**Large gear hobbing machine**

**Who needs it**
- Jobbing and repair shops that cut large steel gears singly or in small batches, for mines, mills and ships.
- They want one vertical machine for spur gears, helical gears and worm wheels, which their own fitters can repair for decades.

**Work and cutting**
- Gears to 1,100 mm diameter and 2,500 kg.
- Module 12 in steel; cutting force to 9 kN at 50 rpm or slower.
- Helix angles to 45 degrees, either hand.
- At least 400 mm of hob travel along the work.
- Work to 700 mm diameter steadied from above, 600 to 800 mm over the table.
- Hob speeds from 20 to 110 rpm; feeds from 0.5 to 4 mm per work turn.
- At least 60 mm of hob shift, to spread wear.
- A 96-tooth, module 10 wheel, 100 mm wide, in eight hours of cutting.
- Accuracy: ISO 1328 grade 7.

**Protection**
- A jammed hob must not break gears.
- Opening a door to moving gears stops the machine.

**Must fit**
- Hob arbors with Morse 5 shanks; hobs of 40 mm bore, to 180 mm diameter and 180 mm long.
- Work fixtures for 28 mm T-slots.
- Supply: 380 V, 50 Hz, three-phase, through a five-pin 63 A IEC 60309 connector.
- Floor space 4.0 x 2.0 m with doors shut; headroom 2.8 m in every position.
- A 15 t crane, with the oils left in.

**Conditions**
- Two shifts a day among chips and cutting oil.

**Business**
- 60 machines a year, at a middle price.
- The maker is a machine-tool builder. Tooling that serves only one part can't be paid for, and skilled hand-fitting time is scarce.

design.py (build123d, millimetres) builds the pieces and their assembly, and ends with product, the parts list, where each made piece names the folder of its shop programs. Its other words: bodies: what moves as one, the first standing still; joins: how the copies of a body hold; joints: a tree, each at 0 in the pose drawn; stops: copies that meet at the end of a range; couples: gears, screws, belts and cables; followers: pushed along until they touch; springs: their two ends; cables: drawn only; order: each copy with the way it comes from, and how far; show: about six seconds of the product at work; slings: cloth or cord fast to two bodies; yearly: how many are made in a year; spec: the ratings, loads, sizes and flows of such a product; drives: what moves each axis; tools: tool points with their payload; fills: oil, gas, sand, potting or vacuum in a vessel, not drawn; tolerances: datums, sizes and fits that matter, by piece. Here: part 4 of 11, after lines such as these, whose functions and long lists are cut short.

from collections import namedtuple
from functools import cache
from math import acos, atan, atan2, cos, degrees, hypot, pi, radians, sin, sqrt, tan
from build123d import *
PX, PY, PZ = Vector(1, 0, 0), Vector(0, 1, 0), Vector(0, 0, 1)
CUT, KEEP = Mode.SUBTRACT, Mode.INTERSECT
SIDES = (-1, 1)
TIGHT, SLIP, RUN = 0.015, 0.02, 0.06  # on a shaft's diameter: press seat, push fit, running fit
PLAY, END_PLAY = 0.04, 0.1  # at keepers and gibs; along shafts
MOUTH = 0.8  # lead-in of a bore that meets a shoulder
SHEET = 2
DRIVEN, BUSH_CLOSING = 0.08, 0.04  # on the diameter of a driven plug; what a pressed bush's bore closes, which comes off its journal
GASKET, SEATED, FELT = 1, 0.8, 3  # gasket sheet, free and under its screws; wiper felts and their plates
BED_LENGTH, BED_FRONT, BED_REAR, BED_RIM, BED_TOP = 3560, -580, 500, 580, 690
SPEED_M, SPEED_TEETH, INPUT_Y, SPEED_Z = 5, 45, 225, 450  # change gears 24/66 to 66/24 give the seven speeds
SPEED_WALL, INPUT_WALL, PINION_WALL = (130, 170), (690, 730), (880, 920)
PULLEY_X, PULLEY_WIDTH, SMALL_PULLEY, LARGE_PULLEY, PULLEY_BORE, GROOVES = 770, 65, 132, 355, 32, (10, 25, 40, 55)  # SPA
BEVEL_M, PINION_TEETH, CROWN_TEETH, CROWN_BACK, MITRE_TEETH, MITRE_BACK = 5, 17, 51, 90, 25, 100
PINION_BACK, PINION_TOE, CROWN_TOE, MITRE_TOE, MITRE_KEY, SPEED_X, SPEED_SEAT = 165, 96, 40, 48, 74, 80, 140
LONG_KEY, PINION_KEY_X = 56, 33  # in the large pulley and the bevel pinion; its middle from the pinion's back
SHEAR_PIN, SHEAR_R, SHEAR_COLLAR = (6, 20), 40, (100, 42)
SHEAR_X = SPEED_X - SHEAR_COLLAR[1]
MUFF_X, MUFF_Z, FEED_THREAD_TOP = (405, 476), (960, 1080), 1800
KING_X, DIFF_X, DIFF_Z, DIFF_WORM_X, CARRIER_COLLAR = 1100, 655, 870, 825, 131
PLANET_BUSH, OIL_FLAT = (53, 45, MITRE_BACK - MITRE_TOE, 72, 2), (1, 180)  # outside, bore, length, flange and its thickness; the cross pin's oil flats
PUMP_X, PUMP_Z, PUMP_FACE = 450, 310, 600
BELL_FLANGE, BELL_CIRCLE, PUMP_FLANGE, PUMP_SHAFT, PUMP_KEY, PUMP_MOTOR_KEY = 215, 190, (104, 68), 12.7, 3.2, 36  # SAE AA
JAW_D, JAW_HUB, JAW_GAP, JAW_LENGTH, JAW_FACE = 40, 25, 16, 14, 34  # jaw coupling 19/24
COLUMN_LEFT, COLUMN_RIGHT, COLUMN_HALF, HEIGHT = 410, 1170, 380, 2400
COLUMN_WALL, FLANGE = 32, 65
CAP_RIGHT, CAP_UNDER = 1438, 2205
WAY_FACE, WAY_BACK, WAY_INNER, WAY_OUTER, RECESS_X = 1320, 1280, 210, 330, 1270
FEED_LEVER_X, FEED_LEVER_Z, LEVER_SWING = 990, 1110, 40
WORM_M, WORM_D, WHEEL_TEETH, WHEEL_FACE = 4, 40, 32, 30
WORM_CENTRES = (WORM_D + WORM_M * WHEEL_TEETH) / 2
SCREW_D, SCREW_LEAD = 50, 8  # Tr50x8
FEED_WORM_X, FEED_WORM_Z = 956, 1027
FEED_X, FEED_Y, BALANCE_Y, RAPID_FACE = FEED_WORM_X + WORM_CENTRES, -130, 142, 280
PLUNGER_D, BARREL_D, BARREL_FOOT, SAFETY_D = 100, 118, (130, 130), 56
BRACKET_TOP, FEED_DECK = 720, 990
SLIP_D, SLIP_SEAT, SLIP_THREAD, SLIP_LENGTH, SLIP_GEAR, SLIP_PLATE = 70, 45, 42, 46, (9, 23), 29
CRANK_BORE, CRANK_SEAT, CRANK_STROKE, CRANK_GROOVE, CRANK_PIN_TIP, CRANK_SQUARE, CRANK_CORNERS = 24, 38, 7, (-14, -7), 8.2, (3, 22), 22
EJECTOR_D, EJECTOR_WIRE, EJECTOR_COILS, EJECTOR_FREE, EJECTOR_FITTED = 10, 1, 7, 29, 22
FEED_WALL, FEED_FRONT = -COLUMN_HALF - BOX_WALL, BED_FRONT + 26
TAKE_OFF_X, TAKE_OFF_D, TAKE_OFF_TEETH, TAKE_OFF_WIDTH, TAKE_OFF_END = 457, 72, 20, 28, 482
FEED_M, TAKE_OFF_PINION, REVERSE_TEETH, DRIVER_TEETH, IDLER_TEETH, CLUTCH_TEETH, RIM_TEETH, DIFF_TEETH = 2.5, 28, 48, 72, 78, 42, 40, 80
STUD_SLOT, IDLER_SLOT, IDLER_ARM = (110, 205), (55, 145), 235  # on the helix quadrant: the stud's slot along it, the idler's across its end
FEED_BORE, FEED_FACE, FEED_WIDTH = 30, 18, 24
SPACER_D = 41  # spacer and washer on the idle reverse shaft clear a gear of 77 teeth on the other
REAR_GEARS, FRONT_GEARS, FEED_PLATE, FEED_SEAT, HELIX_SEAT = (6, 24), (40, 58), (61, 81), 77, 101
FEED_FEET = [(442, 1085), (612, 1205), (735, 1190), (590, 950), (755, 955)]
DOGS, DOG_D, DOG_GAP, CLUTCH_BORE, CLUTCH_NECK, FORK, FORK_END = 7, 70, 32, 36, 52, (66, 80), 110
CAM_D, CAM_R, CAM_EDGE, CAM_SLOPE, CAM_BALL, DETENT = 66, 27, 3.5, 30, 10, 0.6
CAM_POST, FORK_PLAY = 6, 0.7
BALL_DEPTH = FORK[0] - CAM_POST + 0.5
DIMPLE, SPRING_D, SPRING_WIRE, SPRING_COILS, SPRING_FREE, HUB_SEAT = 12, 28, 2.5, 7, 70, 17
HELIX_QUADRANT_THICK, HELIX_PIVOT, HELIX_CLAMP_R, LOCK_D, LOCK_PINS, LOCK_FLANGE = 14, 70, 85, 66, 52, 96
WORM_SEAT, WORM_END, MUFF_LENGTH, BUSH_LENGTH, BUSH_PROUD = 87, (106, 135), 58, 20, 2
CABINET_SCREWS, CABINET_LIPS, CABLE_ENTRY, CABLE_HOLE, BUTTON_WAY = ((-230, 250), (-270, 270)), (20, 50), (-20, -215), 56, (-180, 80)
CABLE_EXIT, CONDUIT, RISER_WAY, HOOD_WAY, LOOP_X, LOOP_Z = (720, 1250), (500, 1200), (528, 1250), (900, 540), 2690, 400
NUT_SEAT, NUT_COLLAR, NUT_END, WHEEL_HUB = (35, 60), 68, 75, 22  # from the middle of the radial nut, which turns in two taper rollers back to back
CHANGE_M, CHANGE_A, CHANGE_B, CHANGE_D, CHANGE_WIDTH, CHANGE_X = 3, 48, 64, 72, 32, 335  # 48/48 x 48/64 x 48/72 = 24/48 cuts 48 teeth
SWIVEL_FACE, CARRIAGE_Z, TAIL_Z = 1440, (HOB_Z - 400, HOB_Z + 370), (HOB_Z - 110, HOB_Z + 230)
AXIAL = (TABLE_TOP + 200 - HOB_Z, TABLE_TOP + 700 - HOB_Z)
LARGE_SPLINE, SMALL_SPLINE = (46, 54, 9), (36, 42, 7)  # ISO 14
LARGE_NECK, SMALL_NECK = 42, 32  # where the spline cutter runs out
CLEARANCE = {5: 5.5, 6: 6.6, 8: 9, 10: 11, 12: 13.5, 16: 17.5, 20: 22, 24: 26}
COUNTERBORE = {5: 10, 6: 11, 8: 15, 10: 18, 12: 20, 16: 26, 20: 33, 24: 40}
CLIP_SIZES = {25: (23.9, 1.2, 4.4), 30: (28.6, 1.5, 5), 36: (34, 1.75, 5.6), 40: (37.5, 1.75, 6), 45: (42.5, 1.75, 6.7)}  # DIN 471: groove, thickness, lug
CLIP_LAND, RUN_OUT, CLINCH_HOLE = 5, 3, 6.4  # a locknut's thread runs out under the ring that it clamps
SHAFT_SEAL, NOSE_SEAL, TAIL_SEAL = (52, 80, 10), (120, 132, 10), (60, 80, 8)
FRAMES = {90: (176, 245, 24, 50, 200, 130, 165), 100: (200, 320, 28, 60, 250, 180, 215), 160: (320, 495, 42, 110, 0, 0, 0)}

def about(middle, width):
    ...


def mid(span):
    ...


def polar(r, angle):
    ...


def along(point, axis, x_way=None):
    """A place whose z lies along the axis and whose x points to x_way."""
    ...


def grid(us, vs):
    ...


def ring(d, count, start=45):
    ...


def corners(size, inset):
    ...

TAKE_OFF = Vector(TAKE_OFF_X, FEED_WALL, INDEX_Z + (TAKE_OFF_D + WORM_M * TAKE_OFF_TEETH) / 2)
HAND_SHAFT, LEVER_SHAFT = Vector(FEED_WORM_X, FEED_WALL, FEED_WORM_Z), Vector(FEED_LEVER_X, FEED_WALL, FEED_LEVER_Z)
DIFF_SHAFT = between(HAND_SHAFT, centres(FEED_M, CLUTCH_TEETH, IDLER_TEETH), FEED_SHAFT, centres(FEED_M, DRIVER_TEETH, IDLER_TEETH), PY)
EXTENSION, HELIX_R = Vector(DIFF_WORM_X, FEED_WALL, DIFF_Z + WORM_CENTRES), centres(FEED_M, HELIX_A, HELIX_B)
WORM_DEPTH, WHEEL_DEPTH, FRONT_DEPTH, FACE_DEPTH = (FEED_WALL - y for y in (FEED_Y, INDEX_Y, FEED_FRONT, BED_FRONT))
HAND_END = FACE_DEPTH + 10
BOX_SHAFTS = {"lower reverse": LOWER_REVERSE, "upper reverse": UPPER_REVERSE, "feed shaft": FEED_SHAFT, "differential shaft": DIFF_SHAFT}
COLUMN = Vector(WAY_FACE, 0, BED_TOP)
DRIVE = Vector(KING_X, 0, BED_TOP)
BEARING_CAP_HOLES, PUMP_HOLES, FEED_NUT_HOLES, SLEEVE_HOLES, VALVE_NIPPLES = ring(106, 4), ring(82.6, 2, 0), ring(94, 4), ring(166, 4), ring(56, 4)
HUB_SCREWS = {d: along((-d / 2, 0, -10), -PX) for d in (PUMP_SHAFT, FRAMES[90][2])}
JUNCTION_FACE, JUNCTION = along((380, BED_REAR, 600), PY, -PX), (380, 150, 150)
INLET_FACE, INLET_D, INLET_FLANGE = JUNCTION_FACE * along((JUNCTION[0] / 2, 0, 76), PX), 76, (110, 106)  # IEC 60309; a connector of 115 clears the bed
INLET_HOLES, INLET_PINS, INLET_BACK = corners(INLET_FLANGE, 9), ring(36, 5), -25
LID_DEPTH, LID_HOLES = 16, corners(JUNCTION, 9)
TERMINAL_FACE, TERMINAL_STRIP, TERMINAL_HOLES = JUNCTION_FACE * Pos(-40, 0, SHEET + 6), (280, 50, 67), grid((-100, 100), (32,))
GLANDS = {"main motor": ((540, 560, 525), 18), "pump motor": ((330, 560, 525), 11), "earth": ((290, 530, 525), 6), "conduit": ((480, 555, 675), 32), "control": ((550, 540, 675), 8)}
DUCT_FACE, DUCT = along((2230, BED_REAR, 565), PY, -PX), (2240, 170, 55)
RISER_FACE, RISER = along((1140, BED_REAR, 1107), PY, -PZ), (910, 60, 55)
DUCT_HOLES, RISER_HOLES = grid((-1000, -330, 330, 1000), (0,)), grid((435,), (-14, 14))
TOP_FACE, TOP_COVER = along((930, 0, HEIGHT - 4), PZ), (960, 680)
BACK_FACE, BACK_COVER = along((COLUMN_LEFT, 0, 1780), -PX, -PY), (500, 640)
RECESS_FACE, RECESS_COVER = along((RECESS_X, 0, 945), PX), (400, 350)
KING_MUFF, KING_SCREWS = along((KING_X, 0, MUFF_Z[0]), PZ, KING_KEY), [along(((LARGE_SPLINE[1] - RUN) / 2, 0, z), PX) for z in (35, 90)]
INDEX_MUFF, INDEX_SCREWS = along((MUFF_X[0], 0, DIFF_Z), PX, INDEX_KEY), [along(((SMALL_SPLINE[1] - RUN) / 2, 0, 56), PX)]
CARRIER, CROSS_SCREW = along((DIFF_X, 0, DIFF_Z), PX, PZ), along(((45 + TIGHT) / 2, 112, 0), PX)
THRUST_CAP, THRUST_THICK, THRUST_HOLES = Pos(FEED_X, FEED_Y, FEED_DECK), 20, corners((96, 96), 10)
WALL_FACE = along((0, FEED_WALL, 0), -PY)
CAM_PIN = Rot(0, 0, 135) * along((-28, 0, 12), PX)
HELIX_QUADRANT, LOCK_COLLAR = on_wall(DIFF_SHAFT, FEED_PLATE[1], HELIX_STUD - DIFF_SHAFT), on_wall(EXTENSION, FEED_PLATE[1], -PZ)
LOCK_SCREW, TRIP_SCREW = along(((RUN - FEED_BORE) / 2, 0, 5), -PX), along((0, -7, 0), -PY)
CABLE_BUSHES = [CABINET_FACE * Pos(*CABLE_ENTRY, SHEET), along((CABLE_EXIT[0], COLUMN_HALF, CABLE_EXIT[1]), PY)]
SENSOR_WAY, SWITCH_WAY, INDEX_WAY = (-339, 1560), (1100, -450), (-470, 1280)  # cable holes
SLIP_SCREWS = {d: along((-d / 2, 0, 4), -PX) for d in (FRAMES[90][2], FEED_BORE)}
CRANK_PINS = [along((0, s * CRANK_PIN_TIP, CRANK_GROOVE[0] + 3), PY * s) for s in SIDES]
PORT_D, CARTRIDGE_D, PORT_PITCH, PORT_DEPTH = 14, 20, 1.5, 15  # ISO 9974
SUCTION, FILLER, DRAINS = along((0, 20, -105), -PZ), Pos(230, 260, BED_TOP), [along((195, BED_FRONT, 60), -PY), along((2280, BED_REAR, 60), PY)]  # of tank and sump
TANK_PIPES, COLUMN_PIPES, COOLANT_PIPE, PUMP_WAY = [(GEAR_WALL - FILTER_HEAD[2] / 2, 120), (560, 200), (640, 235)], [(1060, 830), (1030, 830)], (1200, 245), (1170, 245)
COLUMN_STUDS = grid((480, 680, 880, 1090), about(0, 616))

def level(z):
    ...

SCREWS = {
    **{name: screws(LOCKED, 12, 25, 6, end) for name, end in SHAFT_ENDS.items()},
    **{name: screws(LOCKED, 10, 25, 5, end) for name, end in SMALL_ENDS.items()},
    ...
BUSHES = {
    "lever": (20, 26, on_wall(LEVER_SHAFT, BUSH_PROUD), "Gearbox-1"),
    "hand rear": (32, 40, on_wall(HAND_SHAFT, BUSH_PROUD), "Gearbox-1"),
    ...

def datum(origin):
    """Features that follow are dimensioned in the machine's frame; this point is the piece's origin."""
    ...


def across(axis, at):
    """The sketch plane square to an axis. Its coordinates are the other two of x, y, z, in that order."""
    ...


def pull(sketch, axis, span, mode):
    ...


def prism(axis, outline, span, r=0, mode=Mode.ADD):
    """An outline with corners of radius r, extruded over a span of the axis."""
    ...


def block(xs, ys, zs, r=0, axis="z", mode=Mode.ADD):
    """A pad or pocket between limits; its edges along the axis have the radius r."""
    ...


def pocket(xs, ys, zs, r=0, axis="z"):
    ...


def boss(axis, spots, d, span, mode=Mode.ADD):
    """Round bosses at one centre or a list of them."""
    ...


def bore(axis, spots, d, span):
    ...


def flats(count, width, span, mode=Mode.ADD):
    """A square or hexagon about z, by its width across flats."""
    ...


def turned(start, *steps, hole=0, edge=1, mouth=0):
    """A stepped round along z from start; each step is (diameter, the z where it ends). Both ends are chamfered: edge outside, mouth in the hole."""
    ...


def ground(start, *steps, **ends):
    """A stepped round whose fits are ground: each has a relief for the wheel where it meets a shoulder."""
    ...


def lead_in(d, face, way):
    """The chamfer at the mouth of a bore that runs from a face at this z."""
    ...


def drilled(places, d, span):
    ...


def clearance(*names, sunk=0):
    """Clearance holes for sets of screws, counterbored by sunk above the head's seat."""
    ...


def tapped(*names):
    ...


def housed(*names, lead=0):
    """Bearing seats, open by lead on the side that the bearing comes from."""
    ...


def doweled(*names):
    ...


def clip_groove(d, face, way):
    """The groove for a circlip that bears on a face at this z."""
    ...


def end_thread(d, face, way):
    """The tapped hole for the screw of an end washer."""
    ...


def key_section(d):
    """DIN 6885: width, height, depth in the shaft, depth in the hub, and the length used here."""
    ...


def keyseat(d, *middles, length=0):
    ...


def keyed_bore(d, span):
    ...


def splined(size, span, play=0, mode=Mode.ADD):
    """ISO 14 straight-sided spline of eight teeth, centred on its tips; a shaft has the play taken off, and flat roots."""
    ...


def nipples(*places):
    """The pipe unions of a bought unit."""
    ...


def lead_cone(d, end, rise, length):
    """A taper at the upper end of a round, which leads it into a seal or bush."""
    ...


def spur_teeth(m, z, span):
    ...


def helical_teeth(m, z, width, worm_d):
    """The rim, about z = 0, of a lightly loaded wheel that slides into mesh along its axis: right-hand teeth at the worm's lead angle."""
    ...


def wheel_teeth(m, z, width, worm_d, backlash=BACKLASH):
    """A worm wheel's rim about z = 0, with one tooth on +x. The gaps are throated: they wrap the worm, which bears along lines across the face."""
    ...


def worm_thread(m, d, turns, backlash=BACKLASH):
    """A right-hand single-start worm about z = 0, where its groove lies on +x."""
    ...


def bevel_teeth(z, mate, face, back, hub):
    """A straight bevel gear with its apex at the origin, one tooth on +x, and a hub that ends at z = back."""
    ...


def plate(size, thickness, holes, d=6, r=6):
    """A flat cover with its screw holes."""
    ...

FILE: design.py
def make_input_shaft():
    end = PULLEY_X + PULLEY_WIDTH
    with BuildPart() as shaft, datum((0, 0, SPEED_X)):
        ground(SPEED_X, (40 - SLIP, SPEED_SEAT), (45 + TIGHT, SPEED_SEAT + 19), (52, INPUT_WALL[1] - 18), (40 + TIGHT, PULLEY_X), (PULLEY_BORE - SLIP, end))
        clip_groove(40, INPUT_WALL[1], 1)
        keyseat(40, SPEED_X + 25)
        keyseat(PULLEY_BORE, PULLEY_X + 32, length=LONG_KEY)
        lead_cone(SHAFT_SEAL[0], INPUT_WALL[1] - 18, 2, 6)
        end_thread(12, SPEED_X, 1)
        end_thread(12, end, -1)
    return shaft.part


def make_speed_shaft():
    with BuildPart() as shaft, datum((0, 0, SPEED_X)):
        ground(SHEAR_X, (40 - SLIP, SPEED_SEAT), (45 + TIGHT, SPEED_SEAT + 19), (52, PINION_WALL[1] - 18), (40 + TIGHT, KING_X - PINION_BACK), (35 - SLIP, KING_X - PINION_TOE))
        clip_groove(40, PINION_WALL[1], 1)
        keyseat(40, mid((SHEAR_X, SPEED_X)))
        keyseat(35, KING_X - PINION_BACK + PINION_KEY_X, length=LONG_KEY)
        lead_cone(SHAFT_SEAL[0], PINION_WALL[1] - 18, 2, 6)
        end_thread(12, SHEAR_X, 1)
        end_thread(10, KING_X - PINION_TOE, -1)
    return shaft.part


def make_shear_collar():
    """It is a little shorter than its seat, so that the end screw doesn't clamp the gear."""
    d, length = SHEAR_COLLAR
    with BuildPart() as collar:
        turned(-length, (d, -END_PLAY), hole=40, mouth=MOUTH)
        keyed_bore(40, (-length, 0))
        bore("z", (-SHEAR_R, 0), SHEAR_PIN[0], (-length, 0))
    return collar.part


def make_shear_pin():
    d, half = SHEAR_PIN
    with BuildPart() as pin:
        turned(-half, (d + 2 * TIGHT, -1), (d - SLIP, half), edge=0.5)
    return pin.part


@cache
def make_spur_gear(m, z, width, hole, hub=0):
    with BuildPart() as gear:
        spur_teeth(m, z, (0, width))
        if hub:
            boss("z", (0, 0), hole + 14, (width, width + hub))
        keyed_bore(hole, (0, width + hub))
    return gear.part


@cache
def make_speed_gear():
    with BuildPart() as gear:
        add(make_spur_gear(SPEED_M, SPEED_TEETH, 46, 40, SPEED_SEAT - SPEED_X - 46))
        bore("z", (-SHEAR_R, 0), SHEAR_PIN[0], (0, SPEED_SEAT - SPEED_X))
    return gear.part


def make_change_gear(teeth):
    return make_spur_gear(CHANGE_M, teeth, CHANGE_WIDTH - 2, 35, 2)


@cache
def make_end_washer(d=55, thick=6, screw=12):
    with BuildPart() as washer:
        turned(0, (d, thick), hole=CLEARANCE[screw])
    return washer.part


def make_small_washer():
    return make_end_washer(SPACER_D, 5, 10)


def make_bearing_cap():
    return make_cap(125, 10, BEARING_CAP_HOLES, hole=76)


def make_bevel_pinion():
    with BuildPart() as pinion:
        bevel_teeth(PINION_TEETH, CROWN_TEETH, 38, PINION_BACK, 58)
        bore("z", (0, 0), 45, (0, PINION_TOE))
        keyed_bore(35, (0, PINION_BACK))
    return pinion.part


def make_crown_wheel():
    with BuildPart() as wheel:
        bevel_teeth(CROWN_TEETH, PINION_TEETH, 38, CROWN_BACK - 2, 90)
        boss("z", (0, 0), 55, (CROWN_BACK - 2, CROWN_BACK))
        bore("z", (0, 0), 60, (0, CROWN_TOE))
        with PolarLocations(0, 2):
            keyed_bore(45, (0, CROWN_BACK))
        lead_in(45, CROWN_BACK, -1)
    return wheel.part


@cache
def make_mitre_gear():
    with BuildPart() as gear:
        bevel_teeth(MITRE_TEETH, MITRE_TEETH, 28, MITRE_BACK - 2, 75)
        boss("z", (0, 0), 55, (MITRE_BACK - 2, MITRE_BACK))
        bore("z", (0, 0), 60, (0, MITRE_TOE))
        with PolarLocations(0, 2):
            keyed_bore(45, (0, MITRE_BACK))
        lead_in(45, MITRE_BACK, -1)
    return gear.part


@cache
def make_planet_gear():
    back = MITRE_BACK - PLANET_BUSH[4]
    with BuildPart() as gear:
        bevel_teeth(MITRE_TEETH, MITRE_TEETH, 28, back, 75)
        bore("z", (0, 0), 60, (0, MITRE_TOE))
        bore("z", (0, 0), PLANET_BUSH[0], (0, back))
        lead_in(PLANET_BUSH[0], back, -1)
    return gear.part


def make_pump_bell():
    depth = PUMP_FACE - BED_REAR
    with BuildPart() as bell:
        turned(-4, (148, SEATED), (BELL_FLANGE, 14), (150, depth - 20), (200, depth), hole=50.8)
        bore("z", (0, 0), 130, (-4, SEATED))
        bore("z", (0, 0), FRAMES[90][5], (26, depth))
        bore("z", ring(BELL_CIRCLE, 4, 0), CLEARANCE[10], (0, 14))
        bore("z", ring(FRAMES[90][6], 4), 10, (depth - 20, depth))
        bore("z", PUMP_HOLES, 8, (0, 17))
    return bell.part


def make_bell_gasket():
    with BuildPart() as gasket:
        turned(0, (BELL_FLANGE, GASKET), hole=150, edge=0)
        bore("z", ring(BELL_CIRCLE, 4, 0), CLEARANCE[10], (0, GASKET))
    return gasket.part


def make_pump_gasket():
    with BuildPart() as gasket:
        plate(PUMP_FLANGE, GASKET, PUMP_HOLES, 8, 20)
        bore("z", (0, 0), 52, (0, GASKET))
    return gasket.part


def make_gear_pump():
    with BuildPart() as pump:
        block(about(0, PUMP_FLANGE[0]), about(0, PUMP_FLANGE[1]), (-12, 0), 20)
        block((-32, 32), (-34, 52), (-105, -12), 14)
        boss("z", (0, 0), 50.8 - SLIP, (0, 6))
        bore("z", PUMP_HOLES, 10.3, (-12, 0))
        bore("z", (0, 0), 16, (-80, 6))
        drilled([SUCTION], CARTRIDGE_D, (-PORT_DEPTH, 0))
        nipples(along((32, 0, -70), PX))
    return pump.part


def make_pump_shaft():
    with BuildPart() as shaft:
        turned(END_PLAY - 80, (16 - RUN, 6), (PUMP_SHAFT - SLIP, JAW_FACE - 1))
        block((0, (PUMP_SHAFT + PUMP_KEY) / 2), about(0, PUMP_KEY), (12, JAW_FACE - 4))
    return shaft.part


def jaws(count, start, span):
    """Claws of a coupling's hub or arms of its spider, each a twelfth of the circle."""
    with BuildSketch(across("z", min(span))) as section:
        with PolarLocations(0, count, start):
            Polygon(*[polar(r, s * 15) for s in SIDES for r in (JAW_D, JAW_D / 5)[::s]], align=None)
        Circle(JAW_D / 2, mode=KEEP)
    pull(section.sketch, "z", span, Mode.ADD)


def make_jaw_hub(d, start):
    with BuildPart() as hub:
        turned(-JAW_HUB, (JAW_D, 0), hole=d, edge=0)
        jaws(3, start, (0, JAW_LENGTH))
        bore("z", (0, 0), 25, (0, JAW_LENGTH))
        if d == PUMP_SHAFT:
            pocket((0, (d + PUMP_KEY) / 2 + END_PLAY), about(0, PUMP_KEY + SLIP), (-JAW_HUB, 0))
        else:
            keyed_bore(d, (-JAW_HUB, 0))
        drilled([HUB_SCREWS[d]], 6, (-2, JAW_D / 2))
    return hub.part


def make_spider():
    with BuildPart() as spider:
        turned(0, (24.5, JAW_GAP), edge=0)
        jaws(6, 30, (JAW_GAP - JAW_LENGTH, JAW_LENGTH))
        bore("z", (0, 0), 18, (0, JAW_GAP))
    return spider.part

def make_junction_box():
    """A steel box with its glands, and tapped pads for lid, terminals and mains inlet."""
    length, width, depth = JUNCTION
    with BuildPart() as box:
        plate((length + 48, 130), SHEET, grid(about(0, length + 24), (-50, 50)))
        block(about(0, length), about(0, width), (0, depth - SHEET), 6)
        pocket(about(0, length - 4), about(0, width - 4), (SHEET, depth - SHEET), 4)
        with Locations(*LID_HOLES):
            block(about(0, 16), about(0, 16), (depth - LID_DEPTH, depth - SHEET), 5)
        bore("z", LID_HOLES, 5, (depth - LID_DEPTH, depth))
        with Locations(JUNCTION_FACE.inverse() * TERMINAL_FACE):
            boss("z", TERMINAL_HOLES, 30, (-6, 0))
            bore("z", TERMINAL_HOLES, 5, (-6, 0))
        for (x, y, z), d in GLANDS.values():
            side = 1 if z > JUNCTION_FACE.position.Z else -1
            with Locations(JUNCTION_FACE.inverse() * along((x, y, z), PZ * side)):
                flats(6, d + 12, (0, 5))
                turned(5, (d + 9, 20), edge=2)
                bore("z", (0, 0), d, (-SHEET, 20))
        with Locations(JUNCTION_FACE.inverse() * INLET_FACE):
            block(about(0, INLET_FLANGE[0]), about(0, INLET_FLANGE[1]), (-7, 0))
            bore("z", (0, 0), INLET_D + 1, (-7, 0))
            bore("z", INLET_HOLES, 5, (-7, 0))
    return box.part


def make_junction_lid():
    length, width, _ = JUNCTION
    with BuildPart() as lid:
        block(about(0, length + 6), about(0, width + 6), (SHEET - LID_DEPTH, SHEET), 9)
        pocket(about(0, length + 2), about(0, width + 2), (-LID_DEPTH, 0), 7)
        bore("z", LID_HOLES, CLEARANCE[5], (0, SHEET))
    return lid.part


def make_supply_terminals():
    length, width, height = TERMINAL_STRIP
    with BuildPart() as strip:
        plate((length, width + 28), 5, TERMINAL_HOLES, 5, 2)
        block(about(0, length), about(0, width), (5, height))
        with GridLocations(length / 16, width / 2, 16, 2):
            bore("z", (0, 0), 8, (height - 10, height))
    return strip.part


def make_mains_inlet():
    """Five pins in a shroud that stands free for the sleeve of the works' connector, and a collar for its locking ring."""
    with BuildPart() as inlet:
        plate(INLET_FLANGE, 4, INLET_HOLES, 5)
        turned(INLET_BACK, (INLET_D, 4), (90, 14), (69.5, 81), edge=1)
        bore("z", (0, 0), 62, (14, 81))
        boss("z", INLET_PINS, 8, (14, 76))
    return inlet.part


def make_duct(size, holes, ways):
    """Trunking; ways are the holes in its sides for cables, as distance along it, diameter and side."""
    length, width, depth = size
    with BuildPart() as duct:
        block(about(0, length), about(0, width), (0, depth), 2 * SHEET, "x")
        pocket(about(0, length), about(0, width - 2 * SHEET), (SHEET, depth - SHEET), SHEET, "x")
        bore("z", holes, CLEARANCE[6], (0, SHEET))
        bore("z", holes, 13, (depth - SHEET, depth))
        for x, d, side in ways:
            bore("y", (x, RISER_WAY[0] - BED_REAR), d, (side * (width / 2 - SHEET), side * width / 2))
    return duct.part


def make_bed_duct():
    return make_duct(DUCT, DUCT_HOLES, [(DUCT_FACE.position.X - x, d, side) for x, d, side in ((LOOP_X, 20, -1), (RISER_FACE.position.X, 25, 1))])


def make_riser_duct():
    return make_duct(RISER, RISER_HOLES, [(RISER_FACE.position.Z - RISER_WAY[1], 25, 1)])


def make_splash_sheet():
    with BuildPart() as sheet:
        block((0, BED_REAR - COLUMN_HALF), (0, 870), (0, SHEET))
    return sheet.part


# ---------------------------------------------------------------- drive bracket and differential

def make_drive_bracket():
    worm_z, block_x = DIFF_Z + WORM_CENTRES, (DIFF_WORM_X + 22, KING_X - MITRE_BACK)
    with BuildPart() as bracket, datum(DRIVE):
        block((block_x[0], 1235), (-215, 215), (BED_TOP, BRACKET_TOP), 15)
        boss("z", (KING_X, 0), 120, (SPEED_Z + CROWN_BACK, DIFF_Z - MITRE_BACK))
        block(block_x, (-72, 72), (BRACKET_TOP, DIFF_Z + 68))
        for s in SIDES:
            block((850, 900), (s * 72, s * 102), (BRACKET_TOP, worm_z))
            block((DIFF_WORM_X - 38, 900), (s * 72, s * 102), about(worm_z, 80), 12, "y")
            block(about(FEED_WORM_X, 76), (FEED_Y + s * 72, FEED_Y + s * 102), (FEED_DECK - 60, FEED_WORM_Z + 38))
        block((910, 1095), (FEED_Y - 102, -72), (FEED_DECK - 60, FEED_DECK))
        block((910, 1095), (-215, -188), (BRACKET_TOP, FEED_DECK))
        block((910, 935), (-215, -72), (BRACKET_TOP, FEED_DECK))
        pocket((905, 975), (-72, 72), (BRACKET_TOP + 10, DIFF_Z - 65), 15, "y")
        bore("z", (KING_X, 0), 72, (SPEED_Z, DIFF_Z))
        bore("x", (0, DIFF_Z), 72, block_x)
        bore("x", (0, DIFF_Z), 98, (block_x[0], 960))
        bore("z", (FEED_X, FEED_Y), 68, (FEED_DECK - 60, FEED_DECK))
        bore("y", (DIFF_WORM_X, worm_z), 49, (-102, 102))
        bore("y", (FEED_WORM_X, FEED_WORM_Z), 49, about(FEED_Y, 204))
        housed("king lower", "king upper", "sun right", "carrier right", "feed thrust", "feed worm front", "feed worm rear", "diff worm front", "diff worm rear")
        bore("z", (968, 30), 12, (DIFF_Z + 46, DIFF_Z + 68))  # for an eye bolt
        clearance("drive bracket")
        tapped("balance", "thrust cap", "distributor")
        doweled("drive bracket")
    return bracket.part


def make_pedestal():
    xs = (478, 520)
    with BuildPart() as pedestal, datum((xs[1], 0, BED_TOP)):
        block(xs, (-118, 118), (BED_TOP, BRACKET_TOP))
        block(xs, (-70, 70), (BED_TOP, DIFF_Z))
        fillet([e for e in pedestal.edges().filter_by(Axis.X).group_by(Axis.Z)[1] if abs(e.center().Y) < 100], 8)
        boss("x", (0, DIFF_Z), 140, xs)
        bore("x", (0, DIFF_Z), 98, xs)
        housed("carrier left")
        clearance("pedestal")
        doweled("pedestal")
    return pedestal.part


def make_carrier():
    """The differential's yoke: z lies along the sun shafts, y along the cross pin."""
    inside = MITRE_BACK + END_PLAY
    with BuildPart() as carrier:
        block((-45, 45), (-125, 125), (-inside, 125))
        pocket((-45, 45), (-inside, inside), (-inside - 20, inside), 10, "x")
        turned(125, (88, CARRIER_COLLAR), (84, DIFF_WORM_X - DIFF_X - WHEEL_HUB), (70 + TIGHT, DIFF_WORM_X - DIFF_X + 42), edge=0)
        with Locations(Rot(0, 0, 90)):
            keyseat(70, DIFF_WORM_X - DIFF_X)
        bore("z", (0, 0), 48, (0, 250))
        bore("y", (0, 0), 45, (0, 125))
        bore("y", (0, 0), 40, (-125, 0))
        bore("z", grid((-28, 28), (-112, 112)), 10, (-inside, 22 - inside))
        drilled([CROSS_SCREW], 8, (-2, 30))
        with Locations(CARRIER.inverse()):
            doweled("carrier cover")
    return carrier.part


def make_carrier_cover():
    with BuildPart() as cover:
        block((-45, 45), (-125, 125), (-125, -MITRE_BACK - END_PLAY))
        turned(-155, (70 + TIGHT, -135), (80, -CARRIER_COLLAR), (84, -125), edge=0)
        bore("z", (0, 0), 48, (-155, 0))
        bore("z", grid((-28, 28), (-112, 112)), CLEARANCE[10], (-125, 0))
        bore("z", grid((-28, 28), (-112, 112)), COUNTERBORE[10], (-125, -MITRE_BACK - END_PLAY - 13))
        with Locations(CARRIER.inverse()):
            doweled("carrier cover")
    return cover.part


def make_cross_pin():
    with BuildPart() as pin:
        turned(-125, (40 + TIGHT, -MITRE_BACK - END_PLAY), (45 - RUN - BUSH_CLOSING, MITRE_BACK + 1), (45 + TIGHT, 125))
        with PolarLocations(45 / 2, 2):  # flats on the unloaded sides lead the jet's oil into the planets' bushes
            pocket((-OIL_FLAT[0], 1), (-10, 10), about(0, OIL_FLAT[1]))
    return pin.part


def make_sun_shaft():
    reach = KING_X - DIFF_X
    with BuildPart() as shaft:
        turned(MITRE_TOE - CLIP_LAND, (45 + TIGHT, MITRE_BACK), (48 - RUN, reach - MITRE_BACK - 19), (45 + TIGHT, reach - MITRE_TOE + CLIP_LAND))
        clip_groove(45, MITRE_TOE, -1)
        clip_groove(45, reach - MITRE_TOE, 1)
        keyseat(45, MITRE_KEY, reach - MITRE_KEY)
    return shaft.part


def make_sun_stub():
    muff = DIFF_X - MUFF_X[1]
    with BuildPart() as stub:
        turned(MITRE_TOE - CLIP_LAND, (45 + TIGHT, MITRE_BACK), (48 - RUN, muff - 14), (SMALL_NECK, muff + 2))
        splined(SMALL_SPLINE, (muff, DIFF_X - 445), RUN)
        clip_groove(45, MITRE_TOE, -1)
        keyseat(45, MITRE_KEY)
    return stub.part


def make_muff(spline, d, length, set_screws):
    with BuildPart() as muff:
        turned(0, (d, length))
        splined(spline, (0, length), mode=CUT)
        drilled(set_screws, 6, (-2, 20))
    return muff.part


def make_king_muff():
    return make_muff(LARGE_SPLINE, 76, MUFF_Z[1] - MUFF_Z[0], KING_SCREWS)


def make_index_muff():
    return make_muff(SMALL_SPLINE, 60, MUFF_X[1] - MUFF_X[0], INDEX_SCREWS)


def make_king_shaft():
    foot = SPEED_Z + CROWN_TOE
    with BuildPart() as shaft, datum((0, 0, SPEED_Z)):
        ground(foot, (45 + TIGHT, SPEED_Z + CROWN_BACK + 19), (44, DIFF_Z - MITRE_BACK - 19), (45 + TIGHT, DIFF_Z - MITRE_TOE), (58, MUFF_Z[0]), (LARGE_NECK, MUFF_Z[0] + 16))
        splined(LARGE_SPLINE, (MUFF_Z[0] + 14, mid(MUFF_Z)), RUN)
        keyseat(45, DIFF_Z - MITRE_KEY)
        with PolarLocations(0, 2):
            keyseat(45, SPEED_Z + 65)
        end_thread(12, foot, 1)
    return shaft.part


def make_spline_shaft():
    with BuildPart() as shaft, datum((0, 0, mid(MUFF_Z))):
        splined(LARGE_SPLINE, (mid(MUFF_Z), 2010), RUN)
        turned(2008, (LARGE_NECK, 2070), (54, CAP_UNDER + 21), (45 + TIGHT, CAP_UNDER + 40 + CLIP_LAND))
        clip_groove(45, CAP_UNDER + 40, 1)
    return shaft.part


@cache
def make_worm_shaft():
    with BuildPart() as worm:
        worm_thread(WORM_M, WORM_D, 5)
        ground(-WORM_END[1], (24 - SLIP, -WORM_END[0]), (25 + TIGHT, -WORM_SEAT), (30, WORM_SEAT), (25 + TIGHT, WORM_END[0]), (24 - SLIP, WORM_END[1]))
        for s in SIDES:
            clip_groove(25, s * (WORM_SEAT + 15), s)
        keyseat(24, -120, 120)
    return worm.part


@cache
def make_worm_wheel(hole, hub):
    with BuildPart() as wheel:
        wheel_teeth(WORM_M, WHEEL_TEETH, WHEEL_FACE, WORM_D)
        boss("z", (0, 0), hole + 22, (-WHEEL_HUB, WHEEL_HUB))
        if hub > WHEEL_HUB:
            boss("z", (0, 0), hole + 22, (2 - hub, 0))
            boss("z", (0, 0), hole + 12, (-hub, 0))
        keyed_bore(hole, (-hub, WHEEL_HUB))
        lead_in(hole, -hub, 1)
        lead_in(hole, WHEEL_HUB, -1)
    return wheel.part


def make_feed_screw():
    with BuildPart() as screw, datum((0, 0, FEED_DECK)):
        ground(FEED_DECK - 50, (40, FEED_DECK - 36 + RUN_OUT), (40 + TIGHT, FEED_WORM_Z + WHEEL_HUB), (SCREW_D, FEED_THREAD_TOP), (40, FEED_THREAD_TOP + 20), (48, CAP_UNDER + 22), (40 + TIGHT, CAP_UNDER + 40 + CLIP_LAND))
        clip_groove(40, CAP_UNDER + 40, 1)
        keyseat(40, FEED_WORM_Z - 10)
    return screw.part


def make_feed_nut():
    with BuildPart() as nut:
        turned(-20, (112, 0), (75 - SLIP, 110), hole=SCREW_D)
        bore("z", FEED_NUT_HOLES, CLEARANCE[8], (-20, 0))
        bore("z", FEED_NUT_HOLES, COUNTERBORE[8], (-20, -SCREWS["feed nut"].grip))
    return nut.part


def make_hand_shaft():
    """The hand feed, from the feed worm's front end through the clutch to the crank square's seat."""
    start, bush = WORM_DEPTH + WORM_END[1] + 1, FRONT_DEPTH - BUSH_PROUD
    with BuildPart() as shaft:
        turned(start, (24 - SLIP, WORM_DEPTH + WORM_END[0] + MUFF_LENGTH + 0.2), (32 - RUN, REAR_GEARS[1] + END_PLAY), (CLUTCH_BORE - RUN, bush + BUSH_LENGTH + END_PLAY), (42, HAND_END))
        with Locations(level(HAND_END)):
            bore("z", (0, 0), CRANK_BORE, (-CRANK_SEAT, 0))
            drilled(CRANK_PINS, 6, (0, 15))
        clip_groove(CLUTCH_BORE, bush - END_PLAY, -1)
        keyseat(24, start + 15)
        keyseat(CLUTCH_BORE, 60)
    return shaft.part


@cache
def make_crank_square():
    """Two pins run in its groove and keep it in; pressed in, it takes them in its notches."""
    with BuildPart() as square:
        turned(CRANK_STROKE - CRANK_SEAT, (CRANK_BORE - RUN, CRANK_GROOVE[0]), (15, CRANK_GROOVE[1]), (CRANK_BORE - RUN, -1), (CRANK_CORNERS, CRANK_SQUARE[1]))
        with PolarLocations(0, 2):
            keyseat(CRANK_BORE, CRANK_GROOVE[1] + 0.5, length=2 * CRANK_STROKE)
        with PolarLocations(17 / 2, 4, 45):
            pocket((0, 4), about(0, 17), CRANK_SQUARE)
        bore("z", (0, 0), EJECTOR_D + 1, (-CRANK_SEAT, EJECTOR_FITTED - CRANK_SEAT))
    return square.part


def make_ejector_spring():
    return make_ring(EJECTOR_D, EJECTOR_D - 2 * EJECTOR_WIRE, 0, EJECTOR_FITTED)


@cache
def make_shaft_muff(d=44):
    with BuildPart() as muff:
        turned(0, (d, MUFF_LENGTH), hole=24, mouth=MOUTH)
        keyed_bore(24, (0, MUFF_LENGTH))
    return muff.part


def make_safety_coupling():
    """Between the rapid motor and the feed worm; it slips at about 65 kN on the screw."""
    return make_shaft_muff(SAFETY_D)


def make_rapid_shaft():
    end = RAPID_FACE - FEED_Y - FRAMES[100][3] - 0.2
    with BuildPart() as shaft:
        turned(WORM_END[1] + 1, (24 - SLIP, WORM_END[0] + MUFF_LENGTH + 0.2), (30, end - 30), (24 - SLIP, end))
        keyseat(24, WORM_END[1] + 16, RAPID_FACE - FEED_Y - 76)
    return shaft.part


def make_rapid_coupling():
    """It stands on the end of the rapid motor's shaft, at z = 0."""
    with BuildPart() as coupling:
        turned(-30, (48, 50), hole=24, mouth=MOUTH)
        bore("z", (0, 0), FRAMES[100][2], (0, 50))
        pocket((0, FRAMES[100][2] / 2 + key_section(28)[3]), about(0, key_section(28)[0] + SLIP), (-30, 50))
    return coupling.part


def make_balance_barrel():
    with BuildPart() as barrel:
        plate(BARREL_FOOT, SCREWS["balance"].grip, corners(BARREL_FOOT, 12), 12)
        boss("z", (0, 0), BARREL_D, (0, 700))
        nipples(along((1 - BARREL_D / 2, 0, 60), -PX))
        bore("z", (0, 0), PLUNGER_D, (20, 700))
    return barrel.part


def make_ram(d, length):
    """A cylinder's rod, hanging from its tapped end."""
    with BuildPart() as ram:
        turned(-length, (d - RUN, 0))
        bore("z", (0, 0), 16, (-33, 0))
    return ram.part


# ---------------------------------------------------------------- feed box, clutch and helix gears

def make_take_off_worm():
    with BuildPart() as worm:
        worm_thread(WORM_M, TAKE_OFF_D, 4)
        turned(COLUMN_LEFT - TAKE_OFF_X, (60, 0))
        keyed_bore(45, (COLUMN_LEFT - TAKE_OFF_X, TAKE_OFF_END - TAKE_OFF_X))
    return worm.part


def make_take_off_wheel():
    with BuildPart() as wheel:
        helical_teeth(WORM_M, TAKE_OFF_TEETH, TAKE_OFF_WIDTH, TAKE_OFF_D)
        keyed_bore(FEED_BORE, about(0, TAKE_OFF_WIDTH))
    return wheel.part


def make_take_off_shaft():
    seat = about(WHEEL_DEPTH, TAKE_OFF_WIDTH)
    with BuildPart() as shaft:
        ground(-14, (25 + TIGHT, 0), (FEED_BORE - SLIP, seat[1]), (36, FEED_PLATE[0]), (25 + TIGHT, FEED_PLATE[0] + 14))
        spur_teeth(FEED_M, TAKE_OFF_PINION, FRONT_GEARS)
        clip_groove(FEED_BORE, seat[0], -1)
        keyseat(FEED_BORE, WHEEL_DEPTH)
    return shaft.part


def box_shaft(shoulder, end, fit=SLIP):
    """A shaft of the feed box: a gear keyed against the shoulder, and a change gear on its end."""
    ground(-14, (25 + TIGHT, 0), (FEED_BORE - fit, shoulder), (38, FEED_PLATE[0]), (FEED_BORE + TIGHT, FEED_SEAT), (FEED_BORE - SLIP, end))
    clip_groove(FEED_BORE, shoulder - FEED_WIDTH, -1)
    keyseat(FEED_BORE, shoulder - FEED_WIDTH / 2, end - FEED_WIDTH / 2)
    end_thread(10, end, -1)


@cache
def make_reverse_shaft():
    with BuildPart() as shaft:
        box_shaft(FRONT_GEARS[1], HELIX_SEAT)
    return shaft.part


def make_feed_shaft():
    shoulder = REAR_GEARS[1] - SLIP_GEAR[1] + SLIP_LENGTH
    with BuildPart() as shaft:
        ground(-14, (25 + TIGHT, 0), (FEED_BORE - SLIP, shoulder), (38, FEED_PLATE[0]), (FEED_BORE + TIGHT, FEED_SEAT), (FEED_BORE - SLIP, HELIX_SEAT))
        keyseat(FEED_BORE, shoulder - SLIP_LENGTH / 2, HELIX_SEAT - FEED_WIDTH / 2)
        end_thread(10, HELIX_SEAT, -1)
    return shaft.part


def make_slip_hub(hole):
    """The keyed hub of a torque limiter, with its flange and first lining."""
    with BuildPart() as hub:
        turned(0, (SLIP_D, SLIP_GEAR[0] - 1), (SLIP_D - 2, SLIP_GEAR[0]), (SLIP_SEAT - RUN, SLIP_PLATE - 1), (SLIP_THREAD, SLIP_LENGTH), edge=0.5)
        keyed_bore(hole, (0, SLIP_LENGTH))
        drilled([SLIP_SCREWS[hole]], 6, (-2, SLIP_D / 2))
    return hub.part


@cache
def make_slip_nut():
    with BuildPart() as nut:
        turned(SLIP_GEAR[1], (SLIP_D - 2, SLIP_GEAR[1] + 1), (SLIP_D, SLIP_PLATE), (SLIP_D - 6, SLIP_PLATE + 4), edge=0)
        flats(6, 55, (SLIP_PLATE + 4, SLIP_LENGTH - 2))
        bore("z", (0, 0), SLIP_THREAD, (0, SLIP_LENGTH))
        bore("z", (0, 0), SLIP_SEAT, (0, SLIP_PLATE + 4))
    return nut.part


def make_slip_gear(m, z):
    with BuildPart() as gear:
        spur_teeth(m, z, SLIP_GEAR)
        bore("z", (0, 0), SLIP_SEAT, SLIP_GEAR)
    return gear.part


def make_differential_shaft():
    """The feed idler runs loose on its inner end."""
    with BuildPart() as shaft:
        box_shaft(FRONT_GEARS[1], HELIX_SEAT + 2 * FEED_WIDTH, RUN)
        clip_groove(FEED_BORE, REAR_GEARS[0] - END_PLAY, -1)
    return shaft.part


def make_feed_gear(teeth):
    return make_spur_gear(FEED_M, teeth, FEED_FACE, FEED_BORE, FEED_WIDTH - FEED_FACE)


def make_feed_idler():
    length = FRONT_GEARS[1] - FEED_WIDTH - CLIP_SIZES[FEED_BORE][1] - END_PLAY - REAR_GEARS[0]
    with BuildPart() as gear:
        spur_teeth(FEED_M, IDLER_TEETH, (0, FEED_FACE))
        boss("z", (0, 0), 52, (0, length))
        bore("z", (0, 0), BUSHES["idler"][1], (0, length))
    return gear.part


def clutch_dogs(span):
    """Four dogs, left between two crossed slots."""
    boss("z", (0, 0), DOG_D, span)
    with PolarLocations(0, 2, angular_range=180):
        pocket(about(0, DOG_D + 2), about(0, DOG_GAP), span)


def make_clutch_gear():
    with BuildPart() as gear:
        spur_teeth(FEED_M, CLUTCH_TEETH, REAR_GEARS)
        boss("z", (0, 0), 54, (BUSH_PROUD + END_PLAY, REAR_GEARS[0]))
        clutch_dogs((REAR_GEARS[1], REAR_GEARS[1] + DOGS))
        bore("z", (0, 0), BUSHES["clutch gear"][1], (BUSH_PROUD + 1, REAR_GEARS[1]))
        bore("z", (0, 0), 33, (0, REAR_GEARS[1]))
    return gear.part


def make_feed_clutch():
    """It slides on the hand feed shaft's feather key; its rim drives the differential shaft, engaged or not."""
    face = REAR_GEARS[1] + 2 * DOGS + 1
    with BuildPart() as clutch:
        spur_teeth(FEED_M, RIM_TEETH, (face, FORK[0] - FORK_PLAY))
        clutch_dogs((face - DOGS, face))
        turned(face, (CLUTCH_NECK, FORK[1] + FORK_PLAY), (DOG_D, FORK[1] + 8))
        keyed_bore(CLUTCH_BORE, (0, FORK[1] + 8))
    return clutch.part


def make_shifter_arm():
    """The clutch's fork. It slides on the lever's shaft; a spring holds its ball on the cam."""
    reach = (HAND_SHAFT - LEVER_SHAFT).length
    with BuildPart() as arm:
        prism("z", [(0, -20), (reach - 20, -38), (reach + 14, -38), (reach + 14, 38), (reach - 20, 38), (0, 20)], FORK)
        boss("z", (0, 0), 40, (FORK[0], FORK_END))
        bore("z", (reach, 0), CLUTCH_NECK + 1, FORK)
        pocket((reach, reach + 20), about(0, CLUTCH_NECK + 1), FORK)
        bore("z", (0, 0), 20, (FORK[0], FORK_END))
        boss("z", (CAM_R, 0), CAM_BALL + 4, (FORK[0] - CAM_POST, FORK[0]))
        bore("z", (CAM_R, 0), CAM_BALL, (0, BALL_DEPTH + CAM_BALL / 2))
    return arm.part


def make_clutch_cam():
    """A face cam: dimples hold the lever at hand feed and at rapid traverse; the slope lets the clutch in."""
    top = BALL_DEPTH - CAM_BALL / 2 + DETENT
    with BuildPart() as cam:
        turned(BUSH_PROUD + PLAY, (CAM_D, top), hole=20)
        prism("x", [(-CAM_EDGE, top), (-CAM_EDGE - 40, top), (-CAM_EDGE - 40, top - 40 * tan(radians(CAM_SLOPE)))], about(0, CAM_D + 2), mode=CUT)
        with Locations(*[(*polar(CAM_R, angle), top + DIMPLE / 2 - DETENT) for angle in (0, LEVER_SWING)]):
            Sphere(DIMPLE / 2, mode=CUT)
        drilled([CAM_PIN], 8, (-10, CAM_D))
    return cam.part


def make_clutch_spring():
    return make_ring(SPRING_D, SPRING_D - 2 * SPRING_WIRE, 0, FRONT_DEPTH - FORK_END)


def make_feed_box():
    """The wall that carries the front bearings, on five feet."""
    with BuildPart() as box, datum((TAKE_OFF.X, TAKE_OFF.Z, 0)):
        prism("z", [(421, 920), (872, 920), (872, 1130), (750, 1227), (480, 1227), (421, 1120)], FEED_PLATE, 18)
        boss("z", FEED_FEET, 40, (0, FEED_PLATE[0]))
        boss("z", (DIFF_SHAFT.X, DIFF_SHAFT.Z), HELIX_PIVOT - END_PLAY, (FEED_PLATE[1], FEED_PLATE[1] + HELIX_QUADRANT_THICK))
        bore("z", [(centre.X, centre.Z) for centre in BOX_SHAFTS.values()], 55, (0, HELIX_SEAT))
        bore("z", (TAKE_OFF.X, TAKE_OFF.Z), 46, FEED_PLATE)
        bore("z", (EXTENSION.X, EXTENSION.Z), BUSHES["extension"][1], FEED_PLATE)
        with Locations(WALL_FACE.inverse()):
            housed("take-off front", *[f"{name} front" for name in BOX_SHAFTS])
            drilled([LOCK_COLLAR * Pos(spot) for spot in ring(LOCK_PINS, 2, 90)], 6.2, (-8, 0))
            clearance("feed box", sunk=20)
            tapped("helix quadrant")
            doweled("feed box")
    return box.part


@cache
def make_gear_spacer():
    with BuildPart() as spacer:
        turned(0, (SPACER_D, FEED_WIDTH))
        keyed_bore(FEED_BORE, (0, FEED_WIDTH))
    return spacer.part


def make_helix_quadrant():
    swing = Edge.make_circle(HELIX_CLAMP_R, start_angle=250, end_angle=290)
    (inner, outer), tip = about(IDLER_ARM, 50), IDLER_SLOT[1] + 25
    with BuildPart() as quadrant:
        with BuildSketch() as outline:
            Polygon((-46, 19), (-46, -100), (46, -100), (46, -20), (outer, -20), (outer, tip), (inner, tip), (inner, 25), (41, 25), (20, 45), (-20, 45), align=None)
            fillet(outline.vertices(), 22)
            Circle(HELIX_PIVOT / 2, mode=CUT)
            SlotArc(swing, CLEARANCE[12], mode=CUT)
            SlotCenterPoint((mid(STUD_SLOT), 0), (STUD_SLOT[1], 0), CLEARANCE[10], mode=CUT)
            SlotCenterPoint((IDLER_ARM, mid(IDLER_SLOT)), (IDLER_ARM, IDLER_SLOT[1]), CLEARANCE[10], mode=CUT)
        extrude(outline.sketch, HELIX_QUADRANT_THICK)
        pocket((STUD_SLOT[0] - 12, STUD_SLOT[1] + 12), (-8, 8), (0, 7), 5.5)
        pocket(about(IDLER_ARM, 16), (IDLER_SLOT[0] - 12, IDLER_SLOT[1] + 12), (0, 7), 5.5)
        bore("z", [(0, -56), (66, 0), (IDLER_ARM + 3, 20), (STUD_SLOT[1] + 30, -4)], CLEARANCE[8], (0, HELIX_QUADRANT_THICK))  # tooling holes
    return quadrant.part


@cache
def make_helix_stud():
    with BuildPart() as stud:
        turned(FEED_PLATE[1] + HELIX_QUADRANT_THICK - HELIX_SEAT, (40, 0), (18 - RUN, 2 * FEED_WIDTH + 0.3), hole=10.2, edge=0.5)
    return stud.part


@cache
def make_helix_sleeve():
    with BuildPart() as sleeve:
        turned(0, (FEED_BORE - SLIP, 2 * FEED_WIDTH), hole=18, edge=0.5)
        keyseat(FEED_BORE, FEED_WIDTH / 2, 1.5 * FEED_WIDTH)
    return sleeve.part


def make_worm_extension():
    """From the differential's worm to the last helix gear."""
    start, end = FEED_WALL + WORM_END[1] + 1, HELIX_SEAT + FEED_WIDTH + 0.3
    with BuildPart() as shaft:
        turned(start, (24 - SLIP, FEED_WALL + WORM_END[0] + MUFF_LENGTH + 0.2), (36, FEED_PLATE[0] - END_PLAY), (FEED_BORE - RUN, LOCK_FLANGE), (18 - RUN, end))
        keyseat(24, start + 15)
        keyseat(FEED_BORE, FEED_PLATE[1] + 7.5, length=14)
        end_thread(10, end, -1)
    return shaft.part


def make_lock_collar():
    """Set back, its pins stand in the feed box and hold the differential still for spur gears. Set forward, they couple it to the helix gears."""
    with BuildPart() as collar:
        turned(0, (LOCK_D, 10), edge=0.5)
        keyed_bore(FEED_BORE, (0, 10))
        bore("z", ring(LOCK_PINS, 2, 90), 6, (0, 10))
        drilled([LOCK_SCREW], 6, (-2, 20))
    return collar.part


def make_lock_sleeve():
    with BuildPart() as sleeve:
        turned(LOCK_FLANGE + END_PLAY - HELIX_SEAT, (LOCK_D, 0), (FEED_BORE - SLIP, FEED_WIDTH), hole=18, edge=0.5, mouth=MOUTH)
        keyseat(FEED_BORE, FEED_WIDTH / 2)
        bore("z", ring(LOCK_PINS, 6, 90), 6.2, (-10, 0))
    return sleeve.part


def make_thrust_cap():
    with BuildPart() as cap:
        plate((96, 96), THRUST_THICK, THRUST_HOLES, 8, 10)
        bore("z", (0, 0), 71, (0, THRUST_THICK))
        bore("z", THRUST_HOLES, COUNTERBORE[8], (SCREWS["thrust cap"].grip, THRUST_THICK))
    return cap.part

# ---------------------------------------------------------------- column, gearbox and controls

def make_column():
    left, right, inner = COLUMN_LEFT + COLUMN_WALL, COLUMN_RIGHT - COLUMN_WALL, COLUMN_HALF - COLUMN_WALL
    neck = WAY_OUTER - 30
    with BuildPart() as column, datum(COLUMN):
        prism("y", [(COLUMN_LEFT, BED_TOP), (COLUMN_RIGHT, BED_TOP), (COLUMN_RIGHT, CAP_UNDER), (CAP_RIGHT, CAP_UNDER), (CAP_RIGHT, HEIGHT), (COLUMN_LEFT, HEIGHT)], about(0, 2 * COLUMN_HALF))
        fillet(column.edges().filter_by(Axis.Z).group_by(Axis.X)[-1] + column.edges().group_by(Axis.Z)[-1], 8)
        block((COLUMN_RIGHT, WAY_BACK), (-neck, neck), (BED_TOP, CAP_UNDER))
        block((WAY_BACK, WAY_FACE), (-WAY_OUTER, WAY_OUTER), (BED_TOP, CAP_UNDER))
        block((COLUMN_RIGHT - 20, WAY_FACE), (-COLUMN_HALF + 12, COLUMN_HALF - 12), (BED_TOP, 800), 6)
        pocket((RECESS_X, WAY_FACE), (-WAY_INNER, WAY_INNER), (BED_TOP, CAP_UNDER))
        bore("x", grid((-300, 300), (752,)), 30, (WAY_FACE - 40, WAY_FACE))
        # Core, ring ribs and partition
        pocket((left, right), (-inner, inner), (BED_TOP + FLANGE, CAP_UNDER), 15)
        pocket((left, RECESS_X - COLUMN_WALL), about(0, 2 * (neck - COLUMN_WALL)), (BED_TOP, CAP_UNDER), 15)
        pocket((right, RECESS_X - COLUMN_WALL), about(0, 2 * (inner - 12)), (BED_TOP, 800 - COLUMN_WALL), 15)
        for z in (1400, 2130):
            block((left, right), (-inner, inner), about(z, 24))
            pocket((left + 70, right + 30), about(0, 2 * (neck - COLUMN_WALL)), about(z, 24), 20)
        block(about(820, 24), (-inner, inner), (1388, CAP_UNDER))
        bore("x", [(0, 1620), (0, 1960)], 240, about(820, 24))
        pocket((left + 40, CAP_RIGHT - 75), (-310, 310), (CAP_UNDER + 40, HEIGHT), 30)
        pocket((left, CAP_RIGHT - COLUMN_WALL), (-inner, inner), (CAP_UNDER + 40, HEIGHT - COLUMN_WALL), 15)
        bore("z", (630, 0), 220, (CAP_UNDER, HEIGHT))
        with Locations(TOP_FACE):
            pocket(about(0, TOP_COVER[0] + 2), about(0, TOP_COVER[1] + 2), (0, 4), 7)
        # The window's ends stop the carriage
        pocket((RECESS_X - COLUMN_WALL, RECESS_X), (-202, 202), (TAIL_Z[0] + AXIAL[0], TAIL_Z[1] + AXIAL[1]), 6, "x")
        for face, size in ((RECESS_FACE, RECESS_COVER), (BACK_FACE, BACK_COVER)):
            with Locations(face):
                pocket(about(0, size[0] - 56), about(0, size[1] - 56), (-COLUMN_WALL, 0), 20)
        pocket((COLUMN_LEFT, left), (-200, 240), (790, 1220), 30, "x")
        # Well for the rapid motor, IEC 100 B5
        worm = (FEED_WORM_X, FEED_WORM_Z)
        boss("y", worm, 324, (RAPID_FACE - 30, inner))
        bore("y", worm, 270, (RAPID_FACE, COLUMN_HALF))
        bore("y", worm, FRAMES[100][5], (RAPID_FACE - 30, RAPID_FACE))
        bore("y", worm, SAFETY_D + 4, (-COLUMN_HALF, -inner))
        bore("y", (EXTENSION.X, EXTENSION.Z), 50, (-COLUMN_HALF, -inner))
        drilled(CABLE_BUSHES, CABLE_HOLE, (-COLUMN_WALL - SHEET, 0))
        bore("y", COLUMN_PIPES, 14, (inner, COLUMN_HALF))
        block((right - 20, right), (-inner, 25 - inner), about(SENSOR_WAY[1], 40))
        bore("x", SENSOR_WAY, 10, (right - 20, COLUMN_RIGHT))
        bore("z", grid((900,), (-200, 200)), 24, (CAP_UNDER, CAP_UNDER + 40))  # for eye bolts
        doweled("column", "gearbox")
        bore("z", [(KING_X, 0), (FEED_X, FEED_Y)], 70, (CAP_UNDER, HEIGHT))
        housed("spline top", "feed top")
        bore("z", COLUMN_STUDS, CLEARANCE[24], (BED_TOP, BED_TOP + FLANGE))
        for s in SIDES:  # for a lifting bar
            bore("y", (620, 2050), 70, (s * inner, s * COLUMN_HALF))
        tapped("axial motor", "hood", "top cover", "back cover", "recess cover", "gearbox side", "gearbox end", "cabinet", "button housing", "trip brackets", "bellows top")
    return column.part
